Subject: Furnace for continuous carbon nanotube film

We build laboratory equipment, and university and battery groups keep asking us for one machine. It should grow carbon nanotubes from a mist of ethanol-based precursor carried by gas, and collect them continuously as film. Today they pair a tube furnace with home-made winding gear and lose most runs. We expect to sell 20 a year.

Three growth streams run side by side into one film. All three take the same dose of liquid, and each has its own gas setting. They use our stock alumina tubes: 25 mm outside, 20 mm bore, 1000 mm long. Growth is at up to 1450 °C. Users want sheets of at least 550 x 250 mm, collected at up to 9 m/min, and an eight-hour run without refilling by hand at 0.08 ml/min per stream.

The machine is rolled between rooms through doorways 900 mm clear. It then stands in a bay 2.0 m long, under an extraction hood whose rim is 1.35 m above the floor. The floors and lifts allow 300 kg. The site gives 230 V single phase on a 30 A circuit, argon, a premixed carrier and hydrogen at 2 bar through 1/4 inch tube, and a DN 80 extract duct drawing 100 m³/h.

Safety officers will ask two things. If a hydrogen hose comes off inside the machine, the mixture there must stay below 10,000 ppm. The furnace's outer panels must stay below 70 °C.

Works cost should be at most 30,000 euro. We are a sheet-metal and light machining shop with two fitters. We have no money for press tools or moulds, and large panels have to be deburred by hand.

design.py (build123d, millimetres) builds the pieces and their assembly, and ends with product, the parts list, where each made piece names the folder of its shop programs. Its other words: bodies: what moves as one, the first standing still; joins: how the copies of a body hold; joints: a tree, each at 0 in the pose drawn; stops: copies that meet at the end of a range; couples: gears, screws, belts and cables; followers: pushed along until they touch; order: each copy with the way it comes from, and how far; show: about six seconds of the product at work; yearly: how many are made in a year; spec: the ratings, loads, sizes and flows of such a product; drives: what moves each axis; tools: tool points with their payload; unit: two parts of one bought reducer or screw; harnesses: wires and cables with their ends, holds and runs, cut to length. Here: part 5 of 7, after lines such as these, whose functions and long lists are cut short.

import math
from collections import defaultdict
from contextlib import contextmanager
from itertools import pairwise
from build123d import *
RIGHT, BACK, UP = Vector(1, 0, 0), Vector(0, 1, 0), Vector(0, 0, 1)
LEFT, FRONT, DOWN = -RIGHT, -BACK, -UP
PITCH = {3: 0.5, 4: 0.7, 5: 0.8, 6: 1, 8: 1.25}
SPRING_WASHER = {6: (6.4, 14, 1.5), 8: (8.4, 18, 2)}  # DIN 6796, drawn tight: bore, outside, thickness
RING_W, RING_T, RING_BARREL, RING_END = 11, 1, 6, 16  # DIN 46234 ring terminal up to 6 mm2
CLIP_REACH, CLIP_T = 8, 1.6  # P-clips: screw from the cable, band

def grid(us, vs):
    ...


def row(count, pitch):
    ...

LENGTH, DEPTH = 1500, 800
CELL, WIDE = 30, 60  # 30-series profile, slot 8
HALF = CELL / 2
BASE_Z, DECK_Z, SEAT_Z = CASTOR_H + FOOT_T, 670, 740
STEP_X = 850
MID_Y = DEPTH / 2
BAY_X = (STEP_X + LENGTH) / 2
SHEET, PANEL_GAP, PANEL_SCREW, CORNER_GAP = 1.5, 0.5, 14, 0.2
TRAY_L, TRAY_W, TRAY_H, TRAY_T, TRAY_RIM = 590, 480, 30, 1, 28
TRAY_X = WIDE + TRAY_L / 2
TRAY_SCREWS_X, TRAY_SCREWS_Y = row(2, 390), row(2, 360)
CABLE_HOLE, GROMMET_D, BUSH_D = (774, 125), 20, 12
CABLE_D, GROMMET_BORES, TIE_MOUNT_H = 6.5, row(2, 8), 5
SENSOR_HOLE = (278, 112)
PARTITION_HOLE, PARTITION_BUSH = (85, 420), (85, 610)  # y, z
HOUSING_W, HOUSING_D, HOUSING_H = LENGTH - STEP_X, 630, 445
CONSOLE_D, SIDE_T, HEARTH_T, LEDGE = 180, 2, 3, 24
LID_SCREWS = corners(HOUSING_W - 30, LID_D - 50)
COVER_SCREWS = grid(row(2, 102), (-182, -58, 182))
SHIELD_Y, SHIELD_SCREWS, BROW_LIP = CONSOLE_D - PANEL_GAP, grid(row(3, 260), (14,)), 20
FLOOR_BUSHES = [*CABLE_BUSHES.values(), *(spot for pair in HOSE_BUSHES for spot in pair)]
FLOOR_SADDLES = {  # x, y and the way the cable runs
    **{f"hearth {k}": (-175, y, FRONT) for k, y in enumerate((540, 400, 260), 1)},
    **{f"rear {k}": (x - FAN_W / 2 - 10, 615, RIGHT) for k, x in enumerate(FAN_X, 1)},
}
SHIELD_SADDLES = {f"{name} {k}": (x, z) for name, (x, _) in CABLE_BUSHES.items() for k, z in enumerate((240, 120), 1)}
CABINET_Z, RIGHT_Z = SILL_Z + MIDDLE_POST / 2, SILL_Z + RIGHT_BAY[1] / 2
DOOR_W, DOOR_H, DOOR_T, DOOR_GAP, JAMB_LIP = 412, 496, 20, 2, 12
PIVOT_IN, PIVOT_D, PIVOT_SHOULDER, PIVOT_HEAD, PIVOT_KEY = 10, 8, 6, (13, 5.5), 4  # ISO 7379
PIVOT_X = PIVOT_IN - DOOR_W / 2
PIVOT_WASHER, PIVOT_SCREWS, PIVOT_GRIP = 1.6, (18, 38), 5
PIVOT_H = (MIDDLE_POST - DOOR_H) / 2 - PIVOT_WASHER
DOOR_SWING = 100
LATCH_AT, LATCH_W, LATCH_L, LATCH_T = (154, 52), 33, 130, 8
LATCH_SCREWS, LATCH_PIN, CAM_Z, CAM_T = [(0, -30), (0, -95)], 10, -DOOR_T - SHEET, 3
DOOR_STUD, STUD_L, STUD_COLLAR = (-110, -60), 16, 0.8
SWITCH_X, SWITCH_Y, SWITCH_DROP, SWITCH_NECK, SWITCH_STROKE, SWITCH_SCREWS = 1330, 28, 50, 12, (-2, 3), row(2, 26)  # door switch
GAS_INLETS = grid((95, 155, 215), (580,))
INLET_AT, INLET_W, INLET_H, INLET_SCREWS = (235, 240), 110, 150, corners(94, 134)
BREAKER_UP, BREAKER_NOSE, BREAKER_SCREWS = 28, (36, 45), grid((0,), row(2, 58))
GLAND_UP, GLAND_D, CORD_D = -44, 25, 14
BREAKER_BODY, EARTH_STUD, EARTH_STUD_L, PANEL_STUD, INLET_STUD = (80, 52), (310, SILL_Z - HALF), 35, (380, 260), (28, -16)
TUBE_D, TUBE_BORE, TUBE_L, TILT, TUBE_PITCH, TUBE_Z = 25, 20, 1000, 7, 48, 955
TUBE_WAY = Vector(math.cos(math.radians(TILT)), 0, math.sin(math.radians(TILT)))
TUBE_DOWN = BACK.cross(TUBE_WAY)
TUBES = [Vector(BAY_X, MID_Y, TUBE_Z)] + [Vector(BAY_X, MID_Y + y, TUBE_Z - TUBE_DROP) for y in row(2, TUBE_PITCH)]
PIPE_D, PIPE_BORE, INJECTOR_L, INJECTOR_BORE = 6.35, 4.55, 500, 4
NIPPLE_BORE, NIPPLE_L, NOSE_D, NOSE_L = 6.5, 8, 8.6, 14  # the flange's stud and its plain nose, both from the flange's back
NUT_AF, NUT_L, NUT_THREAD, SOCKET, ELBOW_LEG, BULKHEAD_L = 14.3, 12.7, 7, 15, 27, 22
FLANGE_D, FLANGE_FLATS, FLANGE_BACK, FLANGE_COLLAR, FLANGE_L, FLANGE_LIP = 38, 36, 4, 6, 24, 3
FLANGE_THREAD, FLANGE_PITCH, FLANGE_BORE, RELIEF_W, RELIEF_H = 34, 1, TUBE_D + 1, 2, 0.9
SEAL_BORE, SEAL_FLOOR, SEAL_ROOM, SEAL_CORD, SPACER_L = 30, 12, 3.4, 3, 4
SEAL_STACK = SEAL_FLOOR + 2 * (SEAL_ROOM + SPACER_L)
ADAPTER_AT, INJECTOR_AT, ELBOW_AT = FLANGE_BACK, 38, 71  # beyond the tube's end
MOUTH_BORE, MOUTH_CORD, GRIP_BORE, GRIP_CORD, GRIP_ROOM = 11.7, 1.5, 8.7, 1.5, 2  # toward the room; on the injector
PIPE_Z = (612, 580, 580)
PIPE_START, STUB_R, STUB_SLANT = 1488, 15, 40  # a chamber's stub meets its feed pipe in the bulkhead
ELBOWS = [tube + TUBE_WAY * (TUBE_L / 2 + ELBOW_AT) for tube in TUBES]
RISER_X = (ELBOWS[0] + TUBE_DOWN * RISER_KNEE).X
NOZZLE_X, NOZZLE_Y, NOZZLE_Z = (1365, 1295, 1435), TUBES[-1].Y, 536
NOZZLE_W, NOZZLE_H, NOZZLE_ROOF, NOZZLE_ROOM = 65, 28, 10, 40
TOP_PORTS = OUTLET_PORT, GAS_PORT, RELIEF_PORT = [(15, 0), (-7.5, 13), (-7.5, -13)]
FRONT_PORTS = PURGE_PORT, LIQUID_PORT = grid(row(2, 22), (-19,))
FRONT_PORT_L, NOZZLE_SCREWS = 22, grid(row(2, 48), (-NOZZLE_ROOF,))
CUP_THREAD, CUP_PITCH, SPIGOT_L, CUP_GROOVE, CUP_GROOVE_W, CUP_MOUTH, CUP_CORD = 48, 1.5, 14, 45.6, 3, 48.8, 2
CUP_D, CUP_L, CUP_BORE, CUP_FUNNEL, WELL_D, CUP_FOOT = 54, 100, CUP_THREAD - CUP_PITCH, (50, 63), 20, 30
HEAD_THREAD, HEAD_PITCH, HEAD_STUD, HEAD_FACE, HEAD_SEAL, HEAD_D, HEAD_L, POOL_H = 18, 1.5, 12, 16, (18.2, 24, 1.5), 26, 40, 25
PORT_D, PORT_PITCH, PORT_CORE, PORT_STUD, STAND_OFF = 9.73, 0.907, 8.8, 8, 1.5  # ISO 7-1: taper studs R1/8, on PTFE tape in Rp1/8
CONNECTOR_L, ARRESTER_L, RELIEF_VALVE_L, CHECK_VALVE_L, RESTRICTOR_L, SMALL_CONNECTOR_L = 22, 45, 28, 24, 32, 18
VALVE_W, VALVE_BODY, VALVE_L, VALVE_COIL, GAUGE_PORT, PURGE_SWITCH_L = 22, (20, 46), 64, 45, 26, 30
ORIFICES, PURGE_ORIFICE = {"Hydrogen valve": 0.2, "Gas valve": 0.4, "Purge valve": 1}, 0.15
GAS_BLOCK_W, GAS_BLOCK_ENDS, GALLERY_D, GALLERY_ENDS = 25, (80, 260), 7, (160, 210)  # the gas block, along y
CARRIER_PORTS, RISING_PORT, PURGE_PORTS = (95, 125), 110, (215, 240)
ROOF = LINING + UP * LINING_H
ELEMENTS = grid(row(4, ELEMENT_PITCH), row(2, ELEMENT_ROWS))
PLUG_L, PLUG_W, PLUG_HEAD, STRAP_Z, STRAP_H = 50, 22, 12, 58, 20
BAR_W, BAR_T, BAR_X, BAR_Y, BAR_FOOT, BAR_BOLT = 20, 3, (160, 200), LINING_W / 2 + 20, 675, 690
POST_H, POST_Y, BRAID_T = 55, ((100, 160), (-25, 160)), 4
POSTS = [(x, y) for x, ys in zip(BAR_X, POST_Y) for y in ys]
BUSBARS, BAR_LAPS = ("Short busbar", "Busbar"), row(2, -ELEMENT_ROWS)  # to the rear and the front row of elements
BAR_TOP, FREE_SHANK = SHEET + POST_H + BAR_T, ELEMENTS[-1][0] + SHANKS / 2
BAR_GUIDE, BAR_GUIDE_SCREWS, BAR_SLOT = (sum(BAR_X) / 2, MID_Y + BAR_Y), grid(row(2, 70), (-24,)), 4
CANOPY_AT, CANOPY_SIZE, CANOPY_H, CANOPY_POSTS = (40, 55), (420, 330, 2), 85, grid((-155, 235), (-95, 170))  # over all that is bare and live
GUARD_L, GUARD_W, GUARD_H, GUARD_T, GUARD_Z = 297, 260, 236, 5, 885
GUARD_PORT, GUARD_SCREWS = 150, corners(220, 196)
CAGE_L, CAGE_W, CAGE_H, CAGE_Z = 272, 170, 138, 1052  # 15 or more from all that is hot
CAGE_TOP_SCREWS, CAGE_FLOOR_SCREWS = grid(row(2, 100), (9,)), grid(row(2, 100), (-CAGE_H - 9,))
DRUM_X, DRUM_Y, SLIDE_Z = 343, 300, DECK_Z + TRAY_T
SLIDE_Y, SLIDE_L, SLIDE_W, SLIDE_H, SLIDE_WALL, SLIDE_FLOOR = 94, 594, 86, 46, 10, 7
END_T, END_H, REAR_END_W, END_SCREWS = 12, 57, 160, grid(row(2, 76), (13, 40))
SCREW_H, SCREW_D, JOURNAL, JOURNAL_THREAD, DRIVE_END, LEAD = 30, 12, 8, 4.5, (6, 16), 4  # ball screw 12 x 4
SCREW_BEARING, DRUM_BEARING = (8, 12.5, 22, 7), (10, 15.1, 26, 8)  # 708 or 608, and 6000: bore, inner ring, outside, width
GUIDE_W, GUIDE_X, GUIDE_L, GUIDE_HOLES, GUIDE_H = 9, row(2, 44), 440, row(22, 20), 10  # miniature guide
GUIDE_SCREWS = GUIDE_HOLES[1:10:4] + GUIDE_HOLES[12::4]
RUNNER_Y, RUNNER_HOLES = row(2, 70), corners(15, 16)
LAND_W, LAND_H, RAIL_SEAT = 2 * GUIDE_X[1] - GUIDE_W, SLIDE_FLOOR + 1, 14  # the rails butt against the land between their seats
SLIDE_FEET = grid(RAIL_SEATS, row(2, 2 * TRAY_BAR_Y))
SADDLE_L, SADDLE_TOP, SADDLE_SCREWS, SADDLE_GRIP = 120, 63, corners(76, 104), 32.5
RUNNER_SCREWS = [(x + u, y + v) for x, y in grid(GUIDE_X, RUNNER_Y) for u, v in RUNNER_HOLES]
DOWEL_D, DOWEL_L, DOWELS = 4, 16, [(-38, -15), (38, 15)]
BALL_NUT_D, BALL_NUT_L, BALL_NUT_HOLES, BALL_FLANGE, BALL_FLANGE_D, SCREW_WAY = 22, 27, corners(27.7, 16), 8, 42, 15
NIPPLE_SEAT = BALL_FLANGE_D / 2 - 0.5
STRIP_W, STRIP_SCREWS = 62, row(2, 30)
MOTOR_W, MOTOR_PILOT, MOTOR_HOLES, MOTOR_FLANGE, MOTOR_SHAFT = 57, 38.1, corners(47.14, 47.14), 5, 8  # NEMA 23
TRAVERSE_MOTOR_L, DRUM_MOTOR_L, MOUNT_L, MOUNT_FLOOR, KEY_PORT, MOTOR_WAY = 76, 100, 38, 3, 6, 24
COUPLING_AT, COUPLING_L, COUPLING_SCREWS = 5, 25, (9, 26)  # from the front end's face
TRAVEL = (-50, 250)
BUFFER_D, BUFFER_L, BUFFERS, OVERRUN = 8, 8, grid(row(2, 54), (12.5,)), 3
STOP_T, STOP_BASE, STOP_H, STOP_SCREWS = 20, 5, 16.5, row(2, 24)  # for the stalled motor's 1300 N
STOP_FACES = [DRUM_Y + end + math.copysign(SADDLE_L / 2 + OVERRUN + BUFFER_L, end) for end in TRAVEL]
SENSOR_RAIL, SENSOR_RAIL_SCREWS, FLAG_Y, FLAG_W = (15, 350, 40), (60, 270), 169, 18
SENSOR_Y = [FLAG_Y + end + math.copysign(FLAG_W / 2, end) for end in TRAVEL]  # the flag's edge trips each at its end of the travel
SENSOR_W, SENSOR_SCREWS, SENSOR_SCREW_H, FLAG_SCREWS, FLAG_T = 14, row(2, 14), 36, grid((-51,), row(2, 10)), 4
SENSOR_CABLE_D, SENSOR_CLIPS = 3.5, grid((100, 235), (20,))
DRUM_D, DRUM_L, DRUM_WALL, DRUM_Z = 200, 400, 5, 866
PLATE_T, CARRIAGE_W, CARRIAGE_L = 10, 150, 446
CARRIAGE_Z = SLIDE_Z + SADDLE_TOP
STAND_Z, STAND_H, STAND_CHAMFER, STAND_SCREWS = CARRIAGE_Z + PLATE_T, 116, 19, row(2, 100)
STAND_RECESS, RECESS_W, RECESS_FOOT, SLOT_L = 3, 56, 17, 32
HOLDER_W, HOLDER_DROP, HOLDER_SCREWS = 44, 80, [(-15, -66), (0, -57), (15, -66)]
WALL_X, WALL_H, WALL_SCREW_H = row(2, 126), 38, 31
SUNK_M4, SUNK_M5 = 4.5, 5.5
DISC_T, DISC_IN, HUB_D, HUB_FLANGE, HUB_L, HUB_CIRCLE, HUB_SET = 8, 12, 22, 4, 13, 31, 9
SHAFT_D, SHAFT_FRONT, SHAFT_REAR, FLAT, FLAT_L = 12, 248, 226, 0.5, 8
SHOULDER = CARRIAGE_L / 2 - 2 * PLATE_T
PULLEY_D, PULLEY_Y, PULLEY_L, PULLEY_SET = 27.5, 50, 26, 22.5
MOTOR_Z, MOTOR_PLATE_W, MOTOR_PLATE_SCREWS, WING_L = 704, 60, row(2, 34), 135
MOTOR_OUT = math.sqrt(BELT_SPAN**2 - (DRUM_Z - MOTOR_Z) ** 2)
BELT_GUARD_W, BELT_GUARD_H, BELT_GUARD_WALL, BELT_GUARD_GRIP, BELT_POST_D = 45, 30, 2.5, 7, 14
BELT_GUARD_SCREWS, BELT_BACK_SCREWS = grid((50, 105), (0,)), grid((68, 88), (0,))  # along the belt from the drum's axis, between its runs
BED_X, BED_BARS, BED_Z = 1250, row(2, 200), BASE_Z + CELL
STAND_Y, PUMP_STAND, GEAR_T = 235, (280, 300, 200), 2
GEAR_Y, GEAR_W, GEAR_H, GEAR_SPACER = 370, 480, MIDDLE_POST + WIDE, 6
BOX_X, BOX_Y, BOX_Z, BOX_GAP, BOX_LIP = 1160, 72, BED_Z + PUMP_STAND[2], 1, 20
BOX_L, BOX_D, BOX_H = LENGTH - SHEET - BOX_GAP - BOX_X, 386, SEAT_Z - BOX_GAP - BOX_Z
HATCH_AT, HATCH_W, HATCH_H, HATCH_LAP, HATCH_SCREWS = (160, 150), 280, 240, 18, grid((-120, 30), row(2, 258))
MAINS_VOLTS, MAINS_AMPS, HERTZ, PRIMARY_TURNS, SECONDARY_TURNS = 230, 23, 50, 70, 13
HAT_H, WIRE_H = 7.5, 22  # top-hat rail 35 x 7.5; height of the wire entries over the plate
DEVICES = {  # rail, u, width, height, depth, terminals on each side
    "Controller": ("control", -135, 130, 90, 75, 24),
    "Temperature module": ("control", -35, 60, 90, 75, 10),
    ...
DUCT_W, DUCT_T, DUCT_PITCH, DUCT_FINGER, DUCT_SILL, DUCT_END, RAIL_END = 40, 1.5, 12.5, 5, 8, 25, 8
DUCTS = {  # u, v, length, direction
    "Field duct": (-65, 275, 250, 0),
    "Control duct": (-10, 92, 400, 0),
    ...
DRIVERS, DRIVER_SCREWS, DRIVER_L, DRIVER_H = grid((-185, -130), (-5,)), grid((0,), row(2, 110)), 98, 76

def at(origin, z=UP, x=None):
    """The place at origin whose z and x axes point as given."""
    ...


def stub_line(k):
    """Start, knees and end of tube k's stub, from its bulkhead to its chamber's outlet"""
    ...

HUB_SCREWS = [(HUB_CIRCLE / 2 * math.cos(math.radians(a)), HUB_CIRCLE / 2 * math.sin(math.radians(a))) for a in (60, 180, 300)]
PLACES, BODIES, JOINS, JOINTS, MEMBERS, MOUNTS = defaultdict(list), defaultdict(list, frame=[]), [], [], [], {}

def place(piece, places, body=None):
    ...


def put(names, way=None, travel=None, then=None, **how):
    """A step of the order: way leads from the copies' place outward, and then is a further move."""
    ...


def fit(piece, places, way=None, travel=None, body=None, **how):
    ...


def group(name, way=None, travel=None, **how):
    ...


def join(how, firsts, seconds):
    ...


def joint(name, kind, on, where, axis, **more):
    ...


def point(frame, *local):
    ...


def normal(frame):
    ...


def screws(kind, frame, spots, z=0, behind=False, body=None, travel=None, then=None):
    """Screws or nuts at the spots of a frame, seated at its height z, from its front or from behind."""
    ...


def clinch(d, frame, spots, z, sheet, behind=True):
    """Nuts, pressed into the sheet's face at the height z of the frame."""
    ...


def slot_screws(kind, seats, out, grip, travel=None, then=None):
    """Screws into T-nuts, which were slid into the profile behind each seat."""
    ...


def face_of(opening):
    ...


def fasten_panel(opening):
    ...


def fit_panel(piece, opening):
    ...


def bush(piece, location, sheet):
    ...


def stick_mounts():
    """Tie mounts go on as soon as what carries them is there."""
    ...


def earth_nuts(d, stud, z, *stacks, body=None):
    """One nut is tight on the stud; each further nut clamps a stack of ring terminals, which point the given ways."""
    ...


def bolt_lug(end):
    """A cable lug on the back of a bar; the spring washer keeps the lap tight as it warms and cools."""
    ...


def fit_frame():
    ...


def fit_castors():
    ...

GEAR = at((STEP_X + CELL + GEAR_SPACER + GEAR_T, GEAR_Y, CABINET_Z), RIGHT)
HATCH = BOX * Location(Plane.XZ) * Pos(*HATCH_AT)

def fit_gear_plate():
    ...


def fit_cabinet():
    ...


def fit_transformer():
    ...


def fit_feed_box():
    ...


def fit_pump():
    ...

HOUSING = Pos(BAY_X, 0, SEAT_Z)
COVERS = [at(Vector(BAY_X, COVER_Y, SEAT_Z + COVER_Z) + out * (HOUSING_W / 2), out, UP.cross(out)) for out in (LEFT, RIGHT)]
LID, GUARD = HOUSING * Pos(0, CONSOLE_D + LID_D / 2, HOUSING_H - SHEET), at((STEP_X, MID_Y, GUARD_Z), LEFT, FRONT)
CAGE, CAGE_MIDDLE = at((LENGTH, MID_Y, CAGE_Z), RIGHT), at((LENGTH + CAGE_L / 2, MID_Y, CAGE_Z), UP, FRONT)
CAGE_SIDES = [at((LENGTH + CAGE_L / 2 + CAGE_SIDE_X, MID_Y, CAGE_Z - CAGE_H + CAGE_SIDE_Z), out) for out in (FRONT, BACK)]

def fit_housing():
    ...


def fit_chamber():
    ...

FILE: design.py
BAR_ENDS = [at((BAY_X + x, MID_Y + BAR_Y + BAR_T / 2, BAR_BOLT), BACK, DOWN) for x in BAR_X]


def fit_busbars():
    roof, guide = Pos(ROOF), HOUSING * Pos(*BAR_GUIDE)
    fit("Busbar guide", guide, DOWN)
    screws("Button screw M4x8", guide, BAR_GUIDE_SCREWS, -BAR_T, behind=True)
    screws("Insulating post", roof, POSTS, SHEET)
    for piece, x in zip(BUSBARS, BAR_X):
        fit(piece, roof * Pos(x, 0), UP, HOUSING_D)
    screws("Cap screw M5x12", roof, POSTS, BAR_TOP)
    for k, (x, y, end) in enumerate(zip(BAR_X, BAR_LAPS, BAR_ENDS)):
        join("clamp", fit(f"Lead strap {x - FREE_SHANK:g}", roof * Pos(FREE_SHANK, y, STRAP_Z), UP), [f"Heating element-{len(ELEMENTS) - k}"])
        screws("Spring washer M6", roof, [(x, y)], BAR_TOP + BRAID_T)
        screws("Cap screw M6x16", roof, [(x, y)], BAR_TOP + BRAID_T + SPRING_WASHER[6][2])
        screws("Nut M6", roof, [(x, y)], BAR_TOP - BAR_T, behind=True, travel=15, then=RIGHT * WIDE)
        bolt_lug(end)


SIDE = at((LENGTH, 0, 0), RIGHT)
INLET = SIDE * Pos(*INLET_AT, SHEET)
PANEL_EARTH, INLET_EARTH = (sheet * Pos(*spot, -SHEET) * Rot(X=180) for sheet, spot in ((SIDE, PANEL_STUD), (INLET, INLET_STUD)))
TUBE_ENDS = [at(tube + TUBE_WAY * (TUBE_L / 2), TUBE_WAY) for tube in TUBES]
NOZZLES = [Pos(x, NOZZLE_Y, NOZZLE_Z) for x in NOZZLE_X]
VALVES = [at((LENGTH - BULKHEAD_L + NUT_THREAD - NUT_L + SOCKET, *spot), LEFT, UP) for spot in GAS_INLETS]
GAS_BLOCK = at((point(VALVES[0], 0, 0, VALVE_L + CHECK_VALVE_L + STAND_OFF + GAS_BLOCK_W / 2).X, 0, GAS_INLETS[0][1]), BACK, UP)


def fit_studs(piece, frame, spots, out):
    """Fittings with taper studs, in the ports that open at these spots of the frame."""
    return fit(piece, [at(point(frame, *spot) + out * STAND_OFF, out) for spot in spots], out)


def fit_gas_block():
    """It hangs by the stubs of its three check valves, which keep each gas out of the others' supplies."""
    half = GAS_BLOCK_W / 2
    with group("gas block", LEFT):
        fit("Gas block", GAS_BLOCK)
        stubs = fit_studs("Check valve", GAS_BLOCK, [(0, half, y) for y, _ in GAS_INLETS], RIGHT)
        fit_studs("Port plug", GAS_BLOCK, [(0, 0, GAS_BLOCK_ENDS[0])], FRONT)
        fit_studs("Gas connector", GAS_BLOCK, [(0, -half, y) for y in CARRIER_PORTS], LEFT)
        fit_studs("Gas connector", GAS_BLOCK, [(half, 0, RISING_PORT)], UP)
        fit_studs("Purge connector", GAS_BLOCK, [(0, -half, y) for y in PURGE_PORTS], LEFT)
        fit_studs("Purge connector", GAS_BLOCK, [(0, 0, GAS_BLOCK_ENDS[1])], BACK)
    return stubs


def fit_right_side():
    ports = [(tube.Y, z) for tube, z in zip(TUBES, PIPE_Z)] + GAS_INLETS
    with group("right side", RIGHT, 3 * WIDE):
        join("weld", fit("Right panel", face_of("right")), fit("Welded earth stud", PANEL_EARTH, LEFT))
        clinch(3, INLET, INLET_SCREWS, -2 * SHEET, ["Right panel-1"])
        earth_nuts(5, PANEL_EARTH, STUD_COLLAR, [DOWN, FRONT])
        screws("Bulkhead union", SIDE, ports)
        screws("Bulkhead nut", SIDE, ports, -SHEET, behind=True)
        nuts = screws("Tube nut", SIDE, ports, NUT_THREAD - BULKHEAD_L, behind=True)
        valves = [fit(piece, seat, LEFT) for piece, seat in zip(ORIFICES, VALVES)]
        fit("Purge switch", at(point(VALVES[-1], -VALVE_W / 2, 0, GAUGE_PORT), DOWN), DOWN)
        for nut, valve, stub in zip(nuts[len(TUBES):], valves, fit_gas_block()):
            join("crimp", [nut, stub], valve)  # the nuts swage their ferrules, and can be undone
        stick_mounts()
    fasten_panel("right")
    breaker = INLET * Pos(0, BREAKER_UP, -SHEET)
    with group("power inlet", RIGHT):
        join("weld", fit("Inlet plate", INLET), fit("Welded earth stud", INLET_EARTH, LEFT))
        earth_nuts(5, INLET_EARTH, STUD_COLLAR, [UP])
        pair = put(place("Breaker", breaker) + place("Breaker toggle", breaker * Pos(Z=4) * Rot(X=-30), "breaker"), LEFT)
        screws("Button screw M3x6", breaker, BREAKER_SCREWS, SHEET)
        screws("Cord gland", INLET, [(0, GLAND_UP)])
        screws("Gland nut", INLET, [(0, GLAND_UP)], -SHEET, behind=True)
    screws("Button screw M3x6", INLET, INLET_SCREWS)
    joint("breaker", "hinge", "frame", point(breaker, 0, 0, 4), BACK, range=[0, 60], holds_by=pair)


def by_the_hatch(seat, *first, over=(0, 70)):
    """The way out of the feed box, over the pump, after these first moves."""
    way = point(HATCH, *over) - sum(first, seat.position)
    return [*first, RIGHT * way.X, UP * way.Z, FRONT * DEPTH]


def fit_reactors():
    with group("inlet guard floor", RIGHT):
        floor = fit("Inlet guard floor", CAGE_MIDDLE * Pos(Z=-CAGE_H))
        for side in CAGE_SIDES:
            clinch(4, side, [(0, 0)], CAGE_W / 2 - 2 * SHEET, floor)
    screws("Button screw M4x6", CAGE, CAGE_FLOOR_SCREWS, SHEET)
    for k, (end, elbow, z) in enumerate(zip(TUBE_ENDS, ELBOWS, PIPE_Z)):
        with group(f"reactor {k + 1}", TUBE_WAY, TUBE_L):
            tube = fit("Reactor tube", end * Pos(Z=-TUBE_L))
            fit("Flange nut", end * Pos(Z=-SEAL_STACK), TUBE_WAY)
            for start in (-SEAL_STACK, SEAL_ROOM + SPACER_L - SEAL_STACK):
                fit("Seal spacer", end * Pos(Z=start), TUBE_WAY)
                seal = fit("O-ring", end * Pos(Z=start + SPACER_L + SEAL_ROOM / 2), TUBE_WAY)
                join("press", seal, tube)  # the squeezed rings hold it by friction alone, and its low end is free to grow
            fit("Flange body", end, TUBE_WAY)
            injector = fit("Injector", end * Pos(Z=INJECTOR_AT - INJECTOR_L), TUBE_WAY, INJECTOR_L)
            fit("Mouth O-ring", end * Pos(Z=FLANGE_BACK + RELIEF_W / 2), TUBE_WAY)
            grip = fit("Injector O-ring", end * Pos(Z=FLANGE_BACK + NOSE_L + GRIP_ROOM / 2), TUBE_WAY)
            adapter = fit("Injector adapter", end * Pos(Z=ADAPTER_AT), TUBE_WAY)
        join("press", grip, injector)  # the squeezed ring holds it with 5 N, where 0.2 bar pushes with 0.6
        upper = fit("Elbow", at(elbow, -TUBE_WAY, TUBE_DOWN), TUBE_WAY)
        rising = fit("Short riser" if k else "Long riser", Pos(elbow), TUBE_DOWN, 20)
        lower = fit("Elbow", at((RISER_X, elbow.Y, z), LEFT, UP), DOWN, 20)
        bulkhead = at((PIPE_START, elbow.Y, z), RIGHT)
        pipe = fit("Feed pipe", bulkhead, path=by_the_hatch(bulkhead * Pos(Z=(RISER_X - PIPE_START) / 2)))
        join("crimp", upper, adapter + rising)  # here and below, nuts swage the ferrules, and can be undone
        join("crimp", lower, rising)
        join("crimp", lower + [f"Bulkhead union-{k + 1}"], pipe)


def fit_mist_chambers():
    """From right to left: each cap comes up onto its stub, and takes its cup and head from below."""
    ahead, over_pusher = FRONT * 85, (-60, 60)
    for k, piece in ((2, "Mist stub"), (0, "Upper mist stub"), (1, "Long mist stub")):
        nozzle, bulkhead = NOZZLES[k], Pos(PIPE_START, TUBES[k].Y, PIPE_Z[k])
        cup, foot = nozzle * Pos(Z=-NOZZLE_H), nozzle * at((0, 0, -NOZZLE_H - CUP_L), DOWN, RIGHT + BACK)
        stub = fit(piece, bulkhead, path=by_the_hatch(bulkhead * Pos(stub_line(k)[-1].X / 2, 0)))
        with group(f"mist nozzle {k + 1}", path=by_the_hatch(nozzle, DOWN * (SOCKET + 1), ahead, UP * 5, over=over_pusher)):
            fit("Mist nozzle", nozzle)
            outlet = fit_studs("Gas connector", nozzle, [OUTLET_PORT], UP)
            fit_studs("Flame arrester", nozzle, [GAS_PORT], UP)
            fit_studs("Relief valve", nozzle, [RELIEF_PORT], UP)
            for fitting, (x, z) in (("Purge restrictor", PURGE_PORT), ("Liquid connector", LIQUID_PORT)):
                fit_studs(fitting, nozzle, [(x, -NOZZLE_W / 2, z)], FRONT)
            fit("Cup O-ring", cup * Pos(Z=-CUP_GROOVE_W / 2), DOWN)
        join("crimp", outlet + [f"Tube nut-{k + 1}"], stub)  # the nuts swage the ferrules, and can be undone
        screws("Button screw M5x8", nozzle * Location(Plane.XZ), NOZZLE_SCREWS, -NOZZLE_W / 2 - SHEET, behind=True, travel=WIDE, then=BACK * MID_Y + LEFT * (WIDE * (k == 2)))
        fit("Mist cup", cup, path=by_the_hatch(cup * Pos(Z=-CUP_L / 2), DOWN * (SPIGOT_L + 1), ahead + FRONT * 12, UP * 80, over=over_pusher))
        with group(f"mist head {k + 1}", path=by_the_hatch(foot, DOWN * (HEAD_FACE + POOL_H), ahead, UP * CUP_L, over=over_pusher)):
            fit("Mist head", foot * Pos(Z=HEAD_SEAL[2]))
            fit("Head seal", foot, UP)


def fit_guard():
    middle = Vector(STEP_X - GUARD_L / 2, MID_Y, GUARD_Z)
    with group("outlet guard", LEFT, GUARD_L):
        back, sides, tops = fit("Guard back", GUARD), [], []
        for out in (FRONT, BACK):
            sides += fit("Guard side", at(middle + out * (GUARD_W / 2 - GUARD_T), out), out)
        for out in (DOWN, UP):
            tops += fit("Guard top", at(middle + out * (GUARD_H / 2 - GUARD_T), out), out)
        join("glue", sides + tops, back)  # solvent cement
        join("glue", tops, sides)
    screws("Button screw M4x10", GUARD, GUARD_SCREWS, GUARD_T)
    fit("Inlet guard", CAGE_MIDDLE, RIGHT, CAGE_L)
    screws("Button screw M4x6", CAGE, CAGE_TOP_SCREWS, SHEET)
    for side in CAGE_SIDES:
        screws("Button screw M4x6", side, [(0, 0)], CAGE_W / 2)


SLIDE = at((DRUM_X, SLIDE_Y, SLIDE_Z), FRONT)
FLANK = at((DRUM_X - SLIDE_W / 2, SLIDE_Y, SLIDE_Z), LEFT, FRONT)
SENSORS = [FLANK * Pos(SLIDE_Y - y, SENSOR_SCREW_H, SENSOR_RAIL[0]) for y in SENSOR_Y]
CLIPS = [FLANK * Pos(-y, z - CLIP_REACH, SENSOR_RAIL[0]) for y, z in SENSOR_CLIPS]
TRAVERSE_MOTOR = SLIDE * Pos(0, SCREW_H, END_T + MOUNT_L) * Rot(X=180)
DRUM_MOTOR = at((DRUM_X + MOTOR_OUT, DRUM_Y - CARRIAGE_L / 2 + PLATE_T, MOTOR_Z), FRONT)


def fit_deck():
    fit_panel("Front strip", "front strip")
    bush("Small grommet", Pos(*SENSOR_HOLE, DECK_Z), "Front strip-1")
    fit_panel("Deck strip", "rear strip")
    fit_panel("Deck plate", "deck")
    bush("Grommet", Pos(*CABLE_HOLE, DECK_Z), "Deck plate-1")
    fit_panel("Rear deck", "rear deck")
    fit("Tray", Pos(TRAY_X, MID_Y, DECK_Z), UP)
    middle = Vector(TRAY_X, MID_Y, DECK_Z - HALF)
    for out in (FRONT, BACK):
        slot_screws("Button screw M6x8", [middle + RIGHT * x - out * (TRAY_W / 2) for x in TRAY_SCREWS_X], out, TRAY_T, 25)
    for out in (LEFT, RIGHT):
        slot_screws("Button screw M6x8", [middle + BACK * y - out * (TRAY_L / 2) for y in TRAY_SCREWS_Y], out, TRAY_T, 25)


def fit_slide():
    rear, axis = at((DRUM_X, SLIDE_Y + SLIDE_L, SLIDE_Z), BACK, LEFT), SLIDE * Pos(0, SCREW_H)
    bed, saddle = Pos(DRUM_X, 0, SLIDE_Z + SLIDE_FLOOR), at((DRUM_X, DRUM_Y, SLIDE_Z), FRONT)
    with group("slide", UP):
        fit("Slide body", SLIDE)
        for x in GUIDE_X:
            put(place("Guide rail", bed * Pos(x, MID_Y)) + place("Guide block", [bed * Pos(x, DRUM_Y + y) for y in RUNNER_Y], "carriage"), UP)
        screws("Cap screw M3x8", bed * Pos(0, MID_Y), grid(GUIDE_X, GUIDE_SCREWS), 3)
        fit("Saddle", saddle, UP, body="carriage")
        join("press", fit("Dowel pin", [Pos(DRUM_X + x, DRUM_Y + y, CARRIAGE_Z - DOWEL_L / 2 - 2) for x, y in DOWELS], UP, body="carriage"), ["Saddle-1"])
        screws("Cap screw M3x35", bed * Pos(0, DRUM_Y), RUNNER_SCREWS, GUIDE_H + SADDLE_GRIP, body="carriage")
        nut = saddle * Pos(0, SCREW_H, SADDLE_L / 2)
        with group("ball screw", FRONT, SLIDE_L + 2 * END_T):
            spindle = place("Ball screw", axis, "traverse screw")
            put(spindle + place("Ball nut", nut, "carriage"))
            fit("Grease nipple", at(point(nut, -NIPPLE_SEAT, 0, BALL_FLANGE / 2), LEFT, UP), LEFT, body="carriage")
        screws("Cap screw M4x16", nut, BALL_NUT_HOLES, BALL_FLANGE, body="carriage")
        for y, inward in zip(STOP_FACES, (BACK, FRONT)):
            stop = at((DRUM_X, y, SLIDE_Z + LAND_H), inward, UP.cross(inward))
            with group(f"end stop {len(PLACES['End stop']) + 1}", -inward, SADDLE_L):
                fit("End stop", stop)
                screws("Buffer", stop, BUFFERS)
            screws("Button screw M4x12", Pos(point(stop, 0, STOP_BASE, -STOP_T / 2)), grid(STOP_SCREWS, (0,)))
        for piece, frame, bearing, count in (("Slide front end", SLIDE, "Thrust bearing", 2), ("Slide rear end", rear, "Screw bearing", 1)):
            fit(piece, frame, normal(frame))
            screws("Cap screw M4x16", frame, END_SCREWS, END_T - SUNK_M4)
            for k in range(count, 0, -1):  # the front pair stands back to back
                seat = frame * Pos(0, SCREW_H, END_T - k * SCREW_BEARING[3])
                inner = place(f"{bearing} inner ring", seat, "traverse screw")
                put(inner + place(f"{bearing} outer ring", seat), normal(frame))
                join("press", inner, spindle)
            fit("Screw lock nut", frame * Pos(0, SCREW_H, END_T), normal(frame), body="traverse screw")
        fit("Motor mount", axis * Pos(Z=END_T), FRONT)
        coupling = fit("Coupling", axis * Pos(Z=END_T + COUPLING_AT), FRONT, body="traverse screw")
        shaft = place("Traverse motor shaft", TRAVERSE_MOTOR, "traverse screw")
        put(place("Traverse motor", TRAVERSE_MOTOR) + shaft, FRONT)
        screws("Cap screw M4x50", TRAVERSE_MOTOR, MOTOR_HOLES, -MOTOR_FLANGE, behind=True)
        join("clamp", coupling, spindle + shaft)
        fit("Sensor rail", Pos(DRUM_X - SLIDE_W / 2, SLIDE_Y, SLIDE_Z), LEFT)
        screws("Cap screw M4x16", FLANK, [(-y, SLIDE_H / 2) for y in SENSOR_RAIL_SCREWS], SENSOR_RAIL[0] / 2)
        for sensor, clip in zip(SENSORS, CLIPS):
            fit("Limit sensor", sensor, LEFT)
            screws("Cap screw M3x20", sensor, grid(SENSOR_SCREWS, (0,)), SENSOR_W)
            fit("Cable clip", clip, LEFT)
            screws("Button screw M3x6", clip, [(0, CLIP_REACH)], CLIP_T)
    slot_screws("Cap screw M6x16", [(DRUM_X + x, MID_Y + y, DECK_Z) for x, y in SLIDE_FEET], UP, TRAY_T + SLIDE_FLOOR)
    cover = Pos(DRUM_X, SLIDE_Y + SLIDE_L / 2, SLIDE_Z + END_H)
    fit("Slide cover", cover, UP)
    screws("Button screw M3x6", cover, grid(STRIP_SCREWS, row(2, SLIDE_L + END_T)), SHEET)
    joint("traverse", "slide", "frame", point(saddle, 0, SLIDE_FLOOR), BACK, moves="carriage", range=TRAVEL)
    joint("traverse screw", "hinge", "frame", point(axis, 0, 0, END_T - SCREW_BEARING[3] / 2), FRONT)


def fit_carriage():
    base, drum = Pos(DRUM_X, DRUM_Y, CARRIAGE_Z), at((DRUM_X, DRUM_Y, DRUM_Z), FRONT)
    ends = [drum, drum * Rot(Y=180)]
    with group("carriage", UP):
        fit("Carriage base", base, body="carriage")
        fit("Limit flag", base * Pos(FLAG_SCREWS[0][0], FLAG_Y - DRUM_Y), DOWN, body="carriage")
        screws("Cap screw M3x8", base * Pos(0, FLAG_Y - DRUM_Y), FLAG_SCREWS, -FLAG_T, behind=True, body="carriage")
        fit("Carriage side", [base * Pos(x, 0, PLATE_T) for x in WALL_X], UP, body="carriage")
        for end in ends:
            stand = end * Pos(0, STAND_Z - DRUM_Z, SHOULDER + PLATE_T)
            fit("Drum stand", stand, UP, body="carriage")
            screws("Cap screw M5x12", stand, grid(WALL_X, (WALL_SCREW_H,)), PLATE_T - SUNK_M5, body="carriage")
        screws("Cap screw M4x12", base, grid(STAND_SCREWS, row(2, CARRIAGE_L - PLATE_T)), SUNK_M4, behind=True, body="carriage")
        fit("Motor plate", DRUM_MOTOR, DOWN, body="carriage")
        screws("Cap screw M4x12", base * Pos(MOTOR_OUT, (PLATE_T - CARRIAGE_L) / 2), grid(MOTOR_PLATE_SCREWS, (0,)), PLATE_T - SUNK_M4, body="carriage")
        put(place("Drum motor", DRUM_MOTOR, "carriage") + place("Drum motor shaft", DRUM_MOTOR, "drum motor"), BACK)
        screws("Cap screw M4x12", DRUM_MOTOR, MOTOR_HOLES, -MOTOR_FLANGE, behind=True, body="carriage")
    screws("Cap screw M5x12", base, SADDLE_SCREWS, PLATE_T - SUNK_M5, body="carriage")
    with group("drum", UP):
        shell = fit("Drum", drum * Pos(Z=-DRUM_L / 2), body="drum")
        hubs = [drum * Rot(X=turn) * Pos(Z=DRUM_L / 2 - DISC_IN) for turn in (0, 180)]
        for hub in hubs:
            join("glue", fit("Drum disc", hub, normal(hub), body="drum"), shell)  # solvent cement
            fit("Drum hub", hub, normal(hub), body="drum")
            screws("Cap screw M4x12", hub, HUB_SCREWS, HUB_FLANGE, body="drum")
        shaft = fit("Drum shaft", drum, FRONT, CARRIAGE_L, body="drum")
        for hub in hubs:
            fit("Set screw", at(point(hub, SHAFT_D / 2 - FLAT + 5, 0, HUB_SET), RIGHT), RIGHT, 15, "drum", then=normal(hub) * WIDE)
        for end in ends:
            seat = end * Pos(Z=SHOULDER)
            inner, outer = place("Drum bearing inner ring", seat, "drum"), place("Drum bearing outer ring", seat, "carriage")
            put(inner + outer, normal(seat))
            join("press", inner, shaft)
            fit("Bearing holder", seat, normal(seat), body="carriage")
    for end in ends:
        screws("Button screw M5x16", end, HOLDER_SCREWS, SHOULDER + 2 * PLATE_T - STAND_RECESS, body="carriage")
    upper, lower = Vector(DRUM_X, PULLEY_Y, DRUM_Z), Vector(DRUM_X + MOTOR_OUT, PULLEY_Y, MOTOR_Z)
    guard = at((DRUM_X, DRUM_Y - CARRIAGE_L / 2, DRUM_Z), FRONT, lower - upper)
    fit("Belt guard back", guard, FRONT, body="carriage")
    screws("Button screw M4x8", guard, BELT_BACK_SCREWS, SHEET, body="carriage")
    for piece, centre, bore, body in (("Drum pulley", upper, DRUM_BEARING[0], "drum"), ("Motor pulley", lower, MOTOR_SHAFT, "drum motor")):
        fit(piece, at(centre, BACK), FRONT, body=body)
        fit("Set screw", at(centre + (bore / 2 - FLAT + 5, PULLEY_SET, 0), RIGHT), RIGHT, 15, body)
    # The belt is endless: it is looped over both pulleys, and slides onto the shafts with them
    fit("Belt", at(upper + BACK * 2, BACK, lower - upper), body="carriage", in_place="wound")
    fit("Belt guard", guard * Pos(Z=SHEET), FRONT, body="carriage")
    screws("Cap screw M4x16", guard, BELT_GUARD_SCREWS, SHEET + BELT_GUARD_GRIP, body="carriage")
    joint("drum", "hinge", "carriage", drum.position, FRONT)
    joint("drum motor", "hinge", "carriage", DRUM_MOTOR.position, FRONT)


DOOR_EARTH = face_of("cabinet front") * Pos(*DOOR_STUD, -SHEET) * Rot(X=180)


def fit_hatch():
    fit("Hatch", HATCH, path=[FRONT * GUARD_T, LEFT * WIDE, FRONT * (2 * WIDE)])
    screws("Thumb screw", HATCH, HATCH_SCREWS, GUARD_T)


def fit_door():
    door, pivot = face_of("cabinet front"), Vector(BAY_X + PIVOT_X, PIVOT_IN, CABINET_Z)
    latch = door * Pos(*LATCH_AT)
    seats = {inward: pivot - inward * (DOOR_H / 2 + PIVOT_WASHER) for inward in (UP, DOWN)}
    for inward, seat in seats.items():
        foot = seat - inward * PIVOT_H + BACK * (HALF - PIVOT_IN)
        fit("Pivot block", at(foot, inward), FRONT)
        slot_screws("Cap screw M6x12", [foot + RIGHT * x for x in PIVOT_SCREWS], inward, PIVOT_GRIP, 25)
    fit("Pivot washer", at(seats[UP]), FRONT)  # it carries the door, which is free to rise at the upper pivot
    lintel = Vector(SWITCH_X, 0, SEAT_Z - WIDE)
    switch = at(lintel + (0, SWITCH_Y + GEAR_T, -SWITCH_DROP), FRONT)
    with group("door switch", FRONT):
        fit("Switch bracket", Pos(lintel))
        put(place("Door switch", switch) + place("Switch plunger", switch, "door switch"), BACK)
        fit("Switch nut", switch * Pos(Z=GEAR_T), FRONT)
    slot_screws("Button screw M6x10", [lintel + (x, HALF, 0) for x in SWITCH_SCREWS], DOWN, GEAR_T, 20, FRONT * WIDE)
    joint("door switch", "slide", "frame", switch.position, FRONT, range=SWITCH_STROKE)
    fit_panel("Door surround", "cabinet front")
    with group("door", FRONT):
        join("weld", fit("Door", door, body="door"), fit("Welded earth stud", DOOR_EARTH, BACK, body="door"))
        earth_nuts(5, DOOR_EARTH, STUD_COLLAR, [DOWN], body="door")
        body, spindle, lever = put(place("Latch body", latch, "door") + place("Latch spindle", latch, "latch") + place("Latch lever", latch, "handle"), FRONT)
        screws("Button screw M4x6", latch, LATCH_SCREWS, -SHEET, behind=True, body="door")
    for inward, seat in seats.items():
        fit("Pivot pin", at(seat, inward), inward, 25, then=BACK * WIDE + RIGHT * WIDE)
    for piece, seat in (("Latch cam", Pos(Z=CAM_Z)), ("Button screw M5x8", Pos(Z=CAM_Z - CAM_T) * Rot(X=180))):
        fit(piece, latch * seat, body="latch", path=[BACK * HALF, LEFT * (DOOR_W / 2 + WIDE), BACK * DEPTH])
    joint("door", "hinge", "frame", pivot, DOWN, range=[0, DOOR_SWING], after={"handle": 30, "latch": 90}, holds_by="hand")
    joint("latch", "hinge", "door", latch.position, BACK, range=[0, 90], after={"handle": 30}, holds_by=[body, spindle])
    joint("handle", "hinge", "latch", point(latch, 0, 0, LATCH_PIN), LEFT, range=[0, 30], holds_by=[spindle, lever])

TIES = {  # the copy that the mount sticks on, its place, the way it faces and the way the cable runs
    **{f"motor {k + 1}": ("Partition-1", (STEP_X + CELL - SHEET, PARTITION_HOLE[0] + y, 555), LEFT, DOWN) for k, y in enumerate(row(2, 22))},
    **{f"tray {k + 1}": ("Tray-1", (WIDE + TRAY_L - TRAY_T, y, DECK_Z - TRAY_H / 2), LEFT, FRONT) for k, y in enumerate((350, 250))},
    **{f"bench {k + 1}": ("Deck rail-1", (x, CELL, DECK_Z - CELL - HALF), BACK, RIGHT) for k, x in enumerate(range(360, 800, 135))},
    **{f"pump {k + 1}": ("Gear plate-1", point(GEAR, -228, v), RIGHT, UP) for k, v in enumerate((0, 140))},
    **{name: ("Heat shield-1", (BAY_X + x, SHIELD_Y, SEAT_Z + z), FRONT, DOWN) for name, (x, z) in SHIELD_SADDLES.items()},
    **{f"feeder {k + 1}": (f"Cross bar-{3 - k}", (BED_X - x, 455, BED_Z), UP, LEFT) for k, x in enumerate(BED_BARS)},
    **{name: ("Housing floor-1", (BAY_X + x, y, SEAT_Z), DOWN, way) for name, (x, y, way) in FLOOR_SADDLES.items()},
    "lintel": ("Feed box-1", (BOX_X + 50, BOX_Y, 630), FRONT, LEFT),
    **{f"loop {k}": ("Feed box-1", (BOX_X, y, 610), LEFT, BACK) for k, y in enumerate((160, 315, 395), 1)},
    **{f"heads {k}": ("Feed box-1", (x, BOX_Y + BOX_D - SHEET, 680), FRONT, RIGHT) for k, x in enumerate((1240, 1420), 1)},
    **{f"cups {k}": ("Feed box-1", (x, BOX_Y + BOX_D - SHEET, z), FRONT, way) for k, (x, z, way) in enumerate(((1482, 560, DOWN), (1482, 430, DOWN), (1415, 375, LEFT)), 1)},
    **{f"valves {k}": ("Right panel-1", (LENGTH - SHEET, y, 680), LEFT, FRONT) for k, y in enumerate((390, 270, 190), 1)},
    "bond 1": ("Gear plate-1", point(GEAR, -190, DUCTS["Mains duct"][1]), RIGHT, FRONT),
    "bond 2": ("Middle post-1", (STEP_X + CELL + HALF + 2, CELL, 230), BACK, DOWN),
}


def fit_covers():
    for piece in DUCTS:
        join("snap", fit(f"{piece} cover", PLACES[piece][0] * Pos(Z=DUCT_W), RIGHT, 100, then=DOWN * WIDE), [f"{piece}-1"])
    for piece, opening in (("Bench panel", "bench front"), ("Bench panel", "bench rear"), ("Left panel", "left"), ("Vent panel", "cabinet rear")):
        fit_panel(piece, opening)
    for cover in COVERS:
        fit("Service cover", cover, UP)
        screws("Button screw M4x6", cover, COVER_SCREWS, SHEET, travel=20)
    screws("Canopy post", Pos(ROOF), CANOPY_POSTS, SHEET)
    fit("Terminal canopy", Pos(ROOF) * Pos(Z=SHEET + CANOPY_H), UP)
    screws("Button screw M5x8", Pos(ROOF), CANOPY_POSTS, SHEET + CANOPY_H + CANOPY_SIZE[2])
    fit("Lid", LID, UP)
    screws("Button screw M4x8", LID, LID_SCREWS, SHEET)


def copies(piece, part):
    return [location * part for location in PLACES[piece]]


for stage in (fit_frame, fit_castors, fit_cabinet, fit_transformer, stick_mounts, fit_gear_plate, fit_feed_box, fit_pump, fit_deck, fit_housing, stick_mounts,
              fit_chamber, fit_busbars, fit_right_side, fit_reactors, fit_mist_chambers, fit_hatch, fit_guard, fit_slide, fit_carriage, fit_door, fit_covers):
    stage()


def made(material, finish, *names, **more):
    return {name: {"folder": name.lower().replace(" ", "_"), "material": material, "finish": finish, **more} for name in names}


def bought(name, material, finish, grams=None, threads=None):
    return {"bought": name, "material": material, "finish": finish, **({"grams": grams} if grams else {}), **({"threads": threads} if threads else {})}


def threaded(d, z0, z1, spots=((0, 0),), pitch=None, male=False):
    return [{"male": male, "d": d, "pitch": pitch or PITCH[d], "from": [u, v, z0], "to": [u, v, z1]} for u, v in spots]


def side_thread(d, x0, x1, z):
    return [{"male": False, "d": d, "pitch": PITCH[d], "from": [x0, 0, z], "to": [x1, 0, z]}]


BEIGE, BLUE, GREEN = "#b39c88 paint", "#7fa3cc paint", "#93ada1 anodised"
BLACK, GREY, IVORY, BRIGHT = "black plastic", "light grey plastic", "#dfe0da paint", "aluminium"
ALLOY, STEEL, STAINLESS, FIBRE = "aluminium 6061-T6", "steel DC01", "stainless steel 316", "ceramic fibre board"
CASTOR = "levelling castor, wheel 50, plate 70 x 70, 250 kg"
HANDLE = "swing handle cabinet latch 130 x 33 with lock"
TOUCH = "touch screen 7 inch 24 V 6 W, with buzzer"
SELECTOR = "selector switch 22 mm, two positions, 250 V 6 A"
DOOR_SWITCH = "door interlock switch with spring plunger, 24 V 2 A"
FAN = "axial fan 120 x 38 with shaded-pole motor, 230 V 20 W, with earth lead"
BLOWER = "cross-flow oven blower 45 x 300 with shaded-pole motor, 230 V 25 W, 125 m3/h, for air to 120 C, with earth terminal"
METER = "panel rotameter 0.1 to 1 l/min with needle valve"
BREAKER = "circuit breaker two-pole 230 V 30 A, front mounting"
SYRINGE_PUMP = "three-channel syringe pump 24 V 10 W, stepper lead screw actuator, stroke 90, 160 N"
SYRINGE = "gas-tight glass syringe 50 ml, Luer lock"
GUIDE = "miniature linear guide 9 mm, rail 440 with two long blocks"
BALL_SCREW = "ball screw 12 x 4, ends machined, with flanged nut"
THRUST_BEARING = "angular contact ball bearing 708 A, 8 x 22 x 7, 30 degrees, for pairing, sealed"
SLIDE_STEPPER = "stepper motor NEMA 23 x 76, 24 V 3 A, 1.8 N m"
DRUM_STEPPER = "stepper motor NEMA 23 x 100, 24 V 3 A, 2.5 N m"


# ---- Wires and hoses

WIRE_BEND, FERRULE_L = 18, 5  # radius of dressed wires; the length that a ferrule takes up
PHASES = (("A+", "black"), ("A-", "green"), ("B+", "red"), ("B-", "blue"))
LOGIC = (("+24V", "brown"), ("0V", "blue"))
PULSES = (("step", "white"), ("direction", "grey"), ("return", "black"))
ON_THE_PLATE, IN_THE_BOX = "@gear plate", "@mist head 2"  # steps at which these still lie open
DUCT_EXITS = defaultdict(list)


def lead_end(copy, by, spot, out, across=None, pitch=None):
    """An end on a copy; its place and ways are in the piece's own coordinates."""
    piece, number = copy.rsplit("-", 1)
    frame = PLACES[piece][int(number) - 1]
    end = {"on": copy, "by": by, "at": point(frame, *spot), "out": (point(frame, *out) - frame.position).normalized()}
    return end | ({"row": point(frame, *across) - frame.position} if across else {}) | ({"pitch": pitch} if pitch else {})


def terminals(piece, first, last, side):
    """Neighbouring ways of a device on a rail; side is 1 above and -1 below."""
    width, height, _, ways = DEVICES[piece][2:]
    spot = ((first + last - ways - 1) / 2 * width / ways, side * height / 2, WIRE_H - HAT_H)
    return lead_end(f"{piece}-1", "ferrule", spot, BACK * side, RIGHT, width / ways)


def ring(stud, d, number):
    """An end in that ring terminal."""
    terminal = f"Ring terminal M{d}-{number}"
    return lead_end(terminal, f"ring M{d}", (RING_END, 0, RING_BARREL / 2), RIGHT) | {"on": stud, "drawn": terminal}


def gripped(copy, spot=(0, 0, -SHEET / 2), along=UP):
    end = lead_end(copy, None, spot, along)
    return {"by": copy, "at": end["at"], "along": end["out"]}


def through_floor(spot):
    return gripped(f"Floor grommet-{FLOOR_BUSHES.index(spot) + 1}", (0, 0, -HEARTH_T / 2))


def tied(prefix, d):
    """Ties round a bundle of diameter d, on the mounts of that name."""
    return {name: {"tie": MOUNTS[name], "at": Vector(spot) + out * (TIE_MOUNT_H + d / 2), "along": along}
            for name, (_, spot, out, along) in TIES.items() if name.startswith(prefix)}


def on_plate(u, v, height=WIRE_H):
    return point(GEAR, u, v, height)


def dressed(*via, duct=None, bend=WIRE_BEND, **more):
    return {"via": via, "dressed": True, "bend": bend, **({"in": f"{duct}-1"} if duct else {}), **more}


def ducted(duct, ends, front=(), back=(), sweep=WIRE_BEND):
    """Breakouts and runs that gather the ends into a level duct; front and back are where its trunk goes on."""
    level, names = on_plate(0, DUCTS[duct][1]), sorted(ends, key=lambda name: ends[name]["at"].Y)
    feet = {name: Vector(level.X, ends[name]["at"].Y, level.Z) for name in names}
    front, back = front or (feet[names[0]], names.pop(0)), back or (feet[names[-1]], names.pop())
    holds, runs, fork, bend = {}, [], None, (sweep + WIRE_BEND) / 2
    for name in names:
        if not fork or feet[name].Y - holds[fork]["at"].Y > sweep + WIRE_BEND:
            fork = f"at {name}"
            holds[fork] = {"at": feet[name] + FRONT * sweep, "along": BACK}
        runs.append(dressed(fork, feet[name], name, bend=bend))
    DUCT_EXITS[duct] += [end["at"] for end in ends.values()]
    return holds, [dressed(next(iter(holds)), *front), dressed(*holds, duct=duct), dressed(fork, *back, bend=bend), *runs]


def measured(run, stations):
    """A dressed run with the length of each stretch, less what its bends cut off."""
    via, spots, bend = [], [], run.pop("bend")
    for item in run["via"]:
        station = stations[item] if isinstance(item, str) else {"at": item}
        spots.append(Vector(station["at"]) + (station["out"] * FERRULE_L if station.get("by") == "ferrule" else Vector()))
        if isinstance(item, str):
            legs = [b - a for a, b in pairwise(spots)]
            turns = [math.radians(a.get_angle(b)) for a, b in pairwise(legs)]
            length = sum(leg.length for leg in legs) - bend * sum(2 * math.tan(turn / 2) - turn for turn in turns)
            via += [math.ceil(length), *spots[1:-1], item] if legs else [item]
            spots = spots[-1:]
    return run | {"via": via}


def harness(name, ends, holds, runs, wires=(), cables=(), after="Latch cam-1"):
    """Laid before the covers go on; cord and primary leads are landed earlier, with their units"""
    runs = [measured(run, ends | holds) if isinstance(run, dict) and run.get("dressed") else run for run in runs]
    return {"name": name, "after": after, "ends": ends, "holds": holds, "runs": runs, "wires": list(wires), "cables": list(cables)}


def cable(kind, d, start, end, cores=(), amps=0.1, first=1, onto=1, **more):
    """cores are (net, colour), on neighbouring pins: from first at its start, and from onto at its end."""
    cores = [[net, str(first + k), str(onto + k), colour, amps] for k, (net, colour) in enumerate(cores)]
    return {"kind": kind, "d": d, "from": start, "to": end, **({"cores": cores} if cores else {}), **more}


def motor_lead(motor, k, outlet, out, on_deck, in_cabinet, **holds):
    """A stepper's own lead: slack on the deck, through both grommets, to driver k."""
    bore, tie = (0, GROMMET_BORES[k], -SHEET / 2), f"motor {k + 1}"
    ends = {"motor": lead_end(f"{motor}-1", "lead", outlet, out), "driver": lead_end(f"Stepper driver-{k + 1}", "ferrule", (0, -25, DRIVER_H), UP, BACK, 5.08)}
    holds |= {"deck": gripped("Grommet-2", bore), "wall": gripped("Grommet-1", bore), **tied(tie, CABLE_D)}
    cores = [(f"{motor} {phase}", colour) for phase, colour in PHASES]
    return harness(f"{motor} lead", ends, holds, [["motor", *on_deck, "deck", 175, tie, 160, "wall", *in_cabinet, "driver"]],
                   cables=[cable("4x0.75 white flex cable", CABLE_D, "motor", "driver", cores, 3, finish="white plastic")])


def breaker_terminals(side):
    return lead_end("Breaker-1", "ferrule", (0, side * 28, -BREAKER_BODY[1]), DOWN, RIGHT, BREAKER_NOSE[0] / 2)


def mains_cord():
    ends = {
        "supply": {"by": "open", "at": point(INLET, 0, GLAND_UP, 74), "out": LEFT},
        "jacket": {"by": "strip", "at": point(INLET, 0, GLAND_UP, -45), "along": LEFT},
        "breaker": breaker_terminals(-1),
        "frame": ring("Earth stud-1", 6, 1),
    }
    cores = [["L in", "1", "1", "brown", MAINS_AMPS], ["N in", "2", "2", "blue", MAINS_AMPS], ["PE", "3", "3", "green-yellow", 0]]
    wires = [[net, f"jacket.{pin}", end, f"6 mm2 {colour}", amps] for (net, pin, _, colour, amps), end in zip(cores, ("breaker.1", "breaker.2", "frame.1"))]
    runs = [["supply", 62, "gland", 57, "jacket"], {"via": ["jacket", 80, "breaker"], "cover": "sleeve"}, ["jacket", 120, "frame"]]
    cord = cable("3x6 rubber cable", CORD_D, "supply", "jacket") | {"cores": cores}
    return harness("Mains cord", ends, {"gland": gripped("Cord gland-1", (0, 0, 12))}, runs, wires, [cord])


def mains_feeder():
    ends = {
        "breaker": breaker_terminals(1),
        "frame": ring("Earth stud-1", 6, 2),
        "strip": terminals("Terminal strip", 2, 3, -1),
        "earth": terminals("Earth terminals", 1, 1, -1),
    }
    holds = {"inlet": {"at": (1420, 410, 140), "along": BACK}, "plate": {"at": (1000, 470, 112), "along": LEFT}, **tied("feeder", 16)}
    runs = [{"via": ["breaker", 275, [1405, 260, 270], "inlet"], "cover": "sleeve"}, ["frame", 100, "inlet"], ["plate", 118, "strip"], ["plate", 130, "earth"],
            {"via": ["inlet", 90, "feeder 1", 201, "feeder 2", 160, "plate"], "cover": "conduit 12"}]
    wires = [["L", "breaker.1", "strip.1", "6 mm2 brown", MAINS_AMPS], ["N", "breaker.2", "strip.2", "6 mm2 blue", MAINS_AMPS], ["PE", "frame.1", "earth.1", "6 mm2 green-yellow", 0]]
    return harness("Mains feeder", ends, holds, runs, wires)


def bond(name, start, length, end):
    return harness(f"{name} bond", {"from": start, "to": end}, {}, [["from", length, "to"]], [["PE", "from.1", "to.1", "6 mm2 green-yellow flex", 0]])


def link(net, start, end, size, amps, height):
    """One wire, looped under the lowest rail at that height over the plate."""
    bends = [on_plate(station["at"].Y - GEAR_Y, -GEAR_H / 2 - 19, height) for station in (start, end)]
    return harness(f"Link {net} {size}", {"from": start, "to": end}, {}, [dressed("from", *bends, "to")], [[net, "from.1", "to.1", size, amps]], after=ON_THE_PLATE)
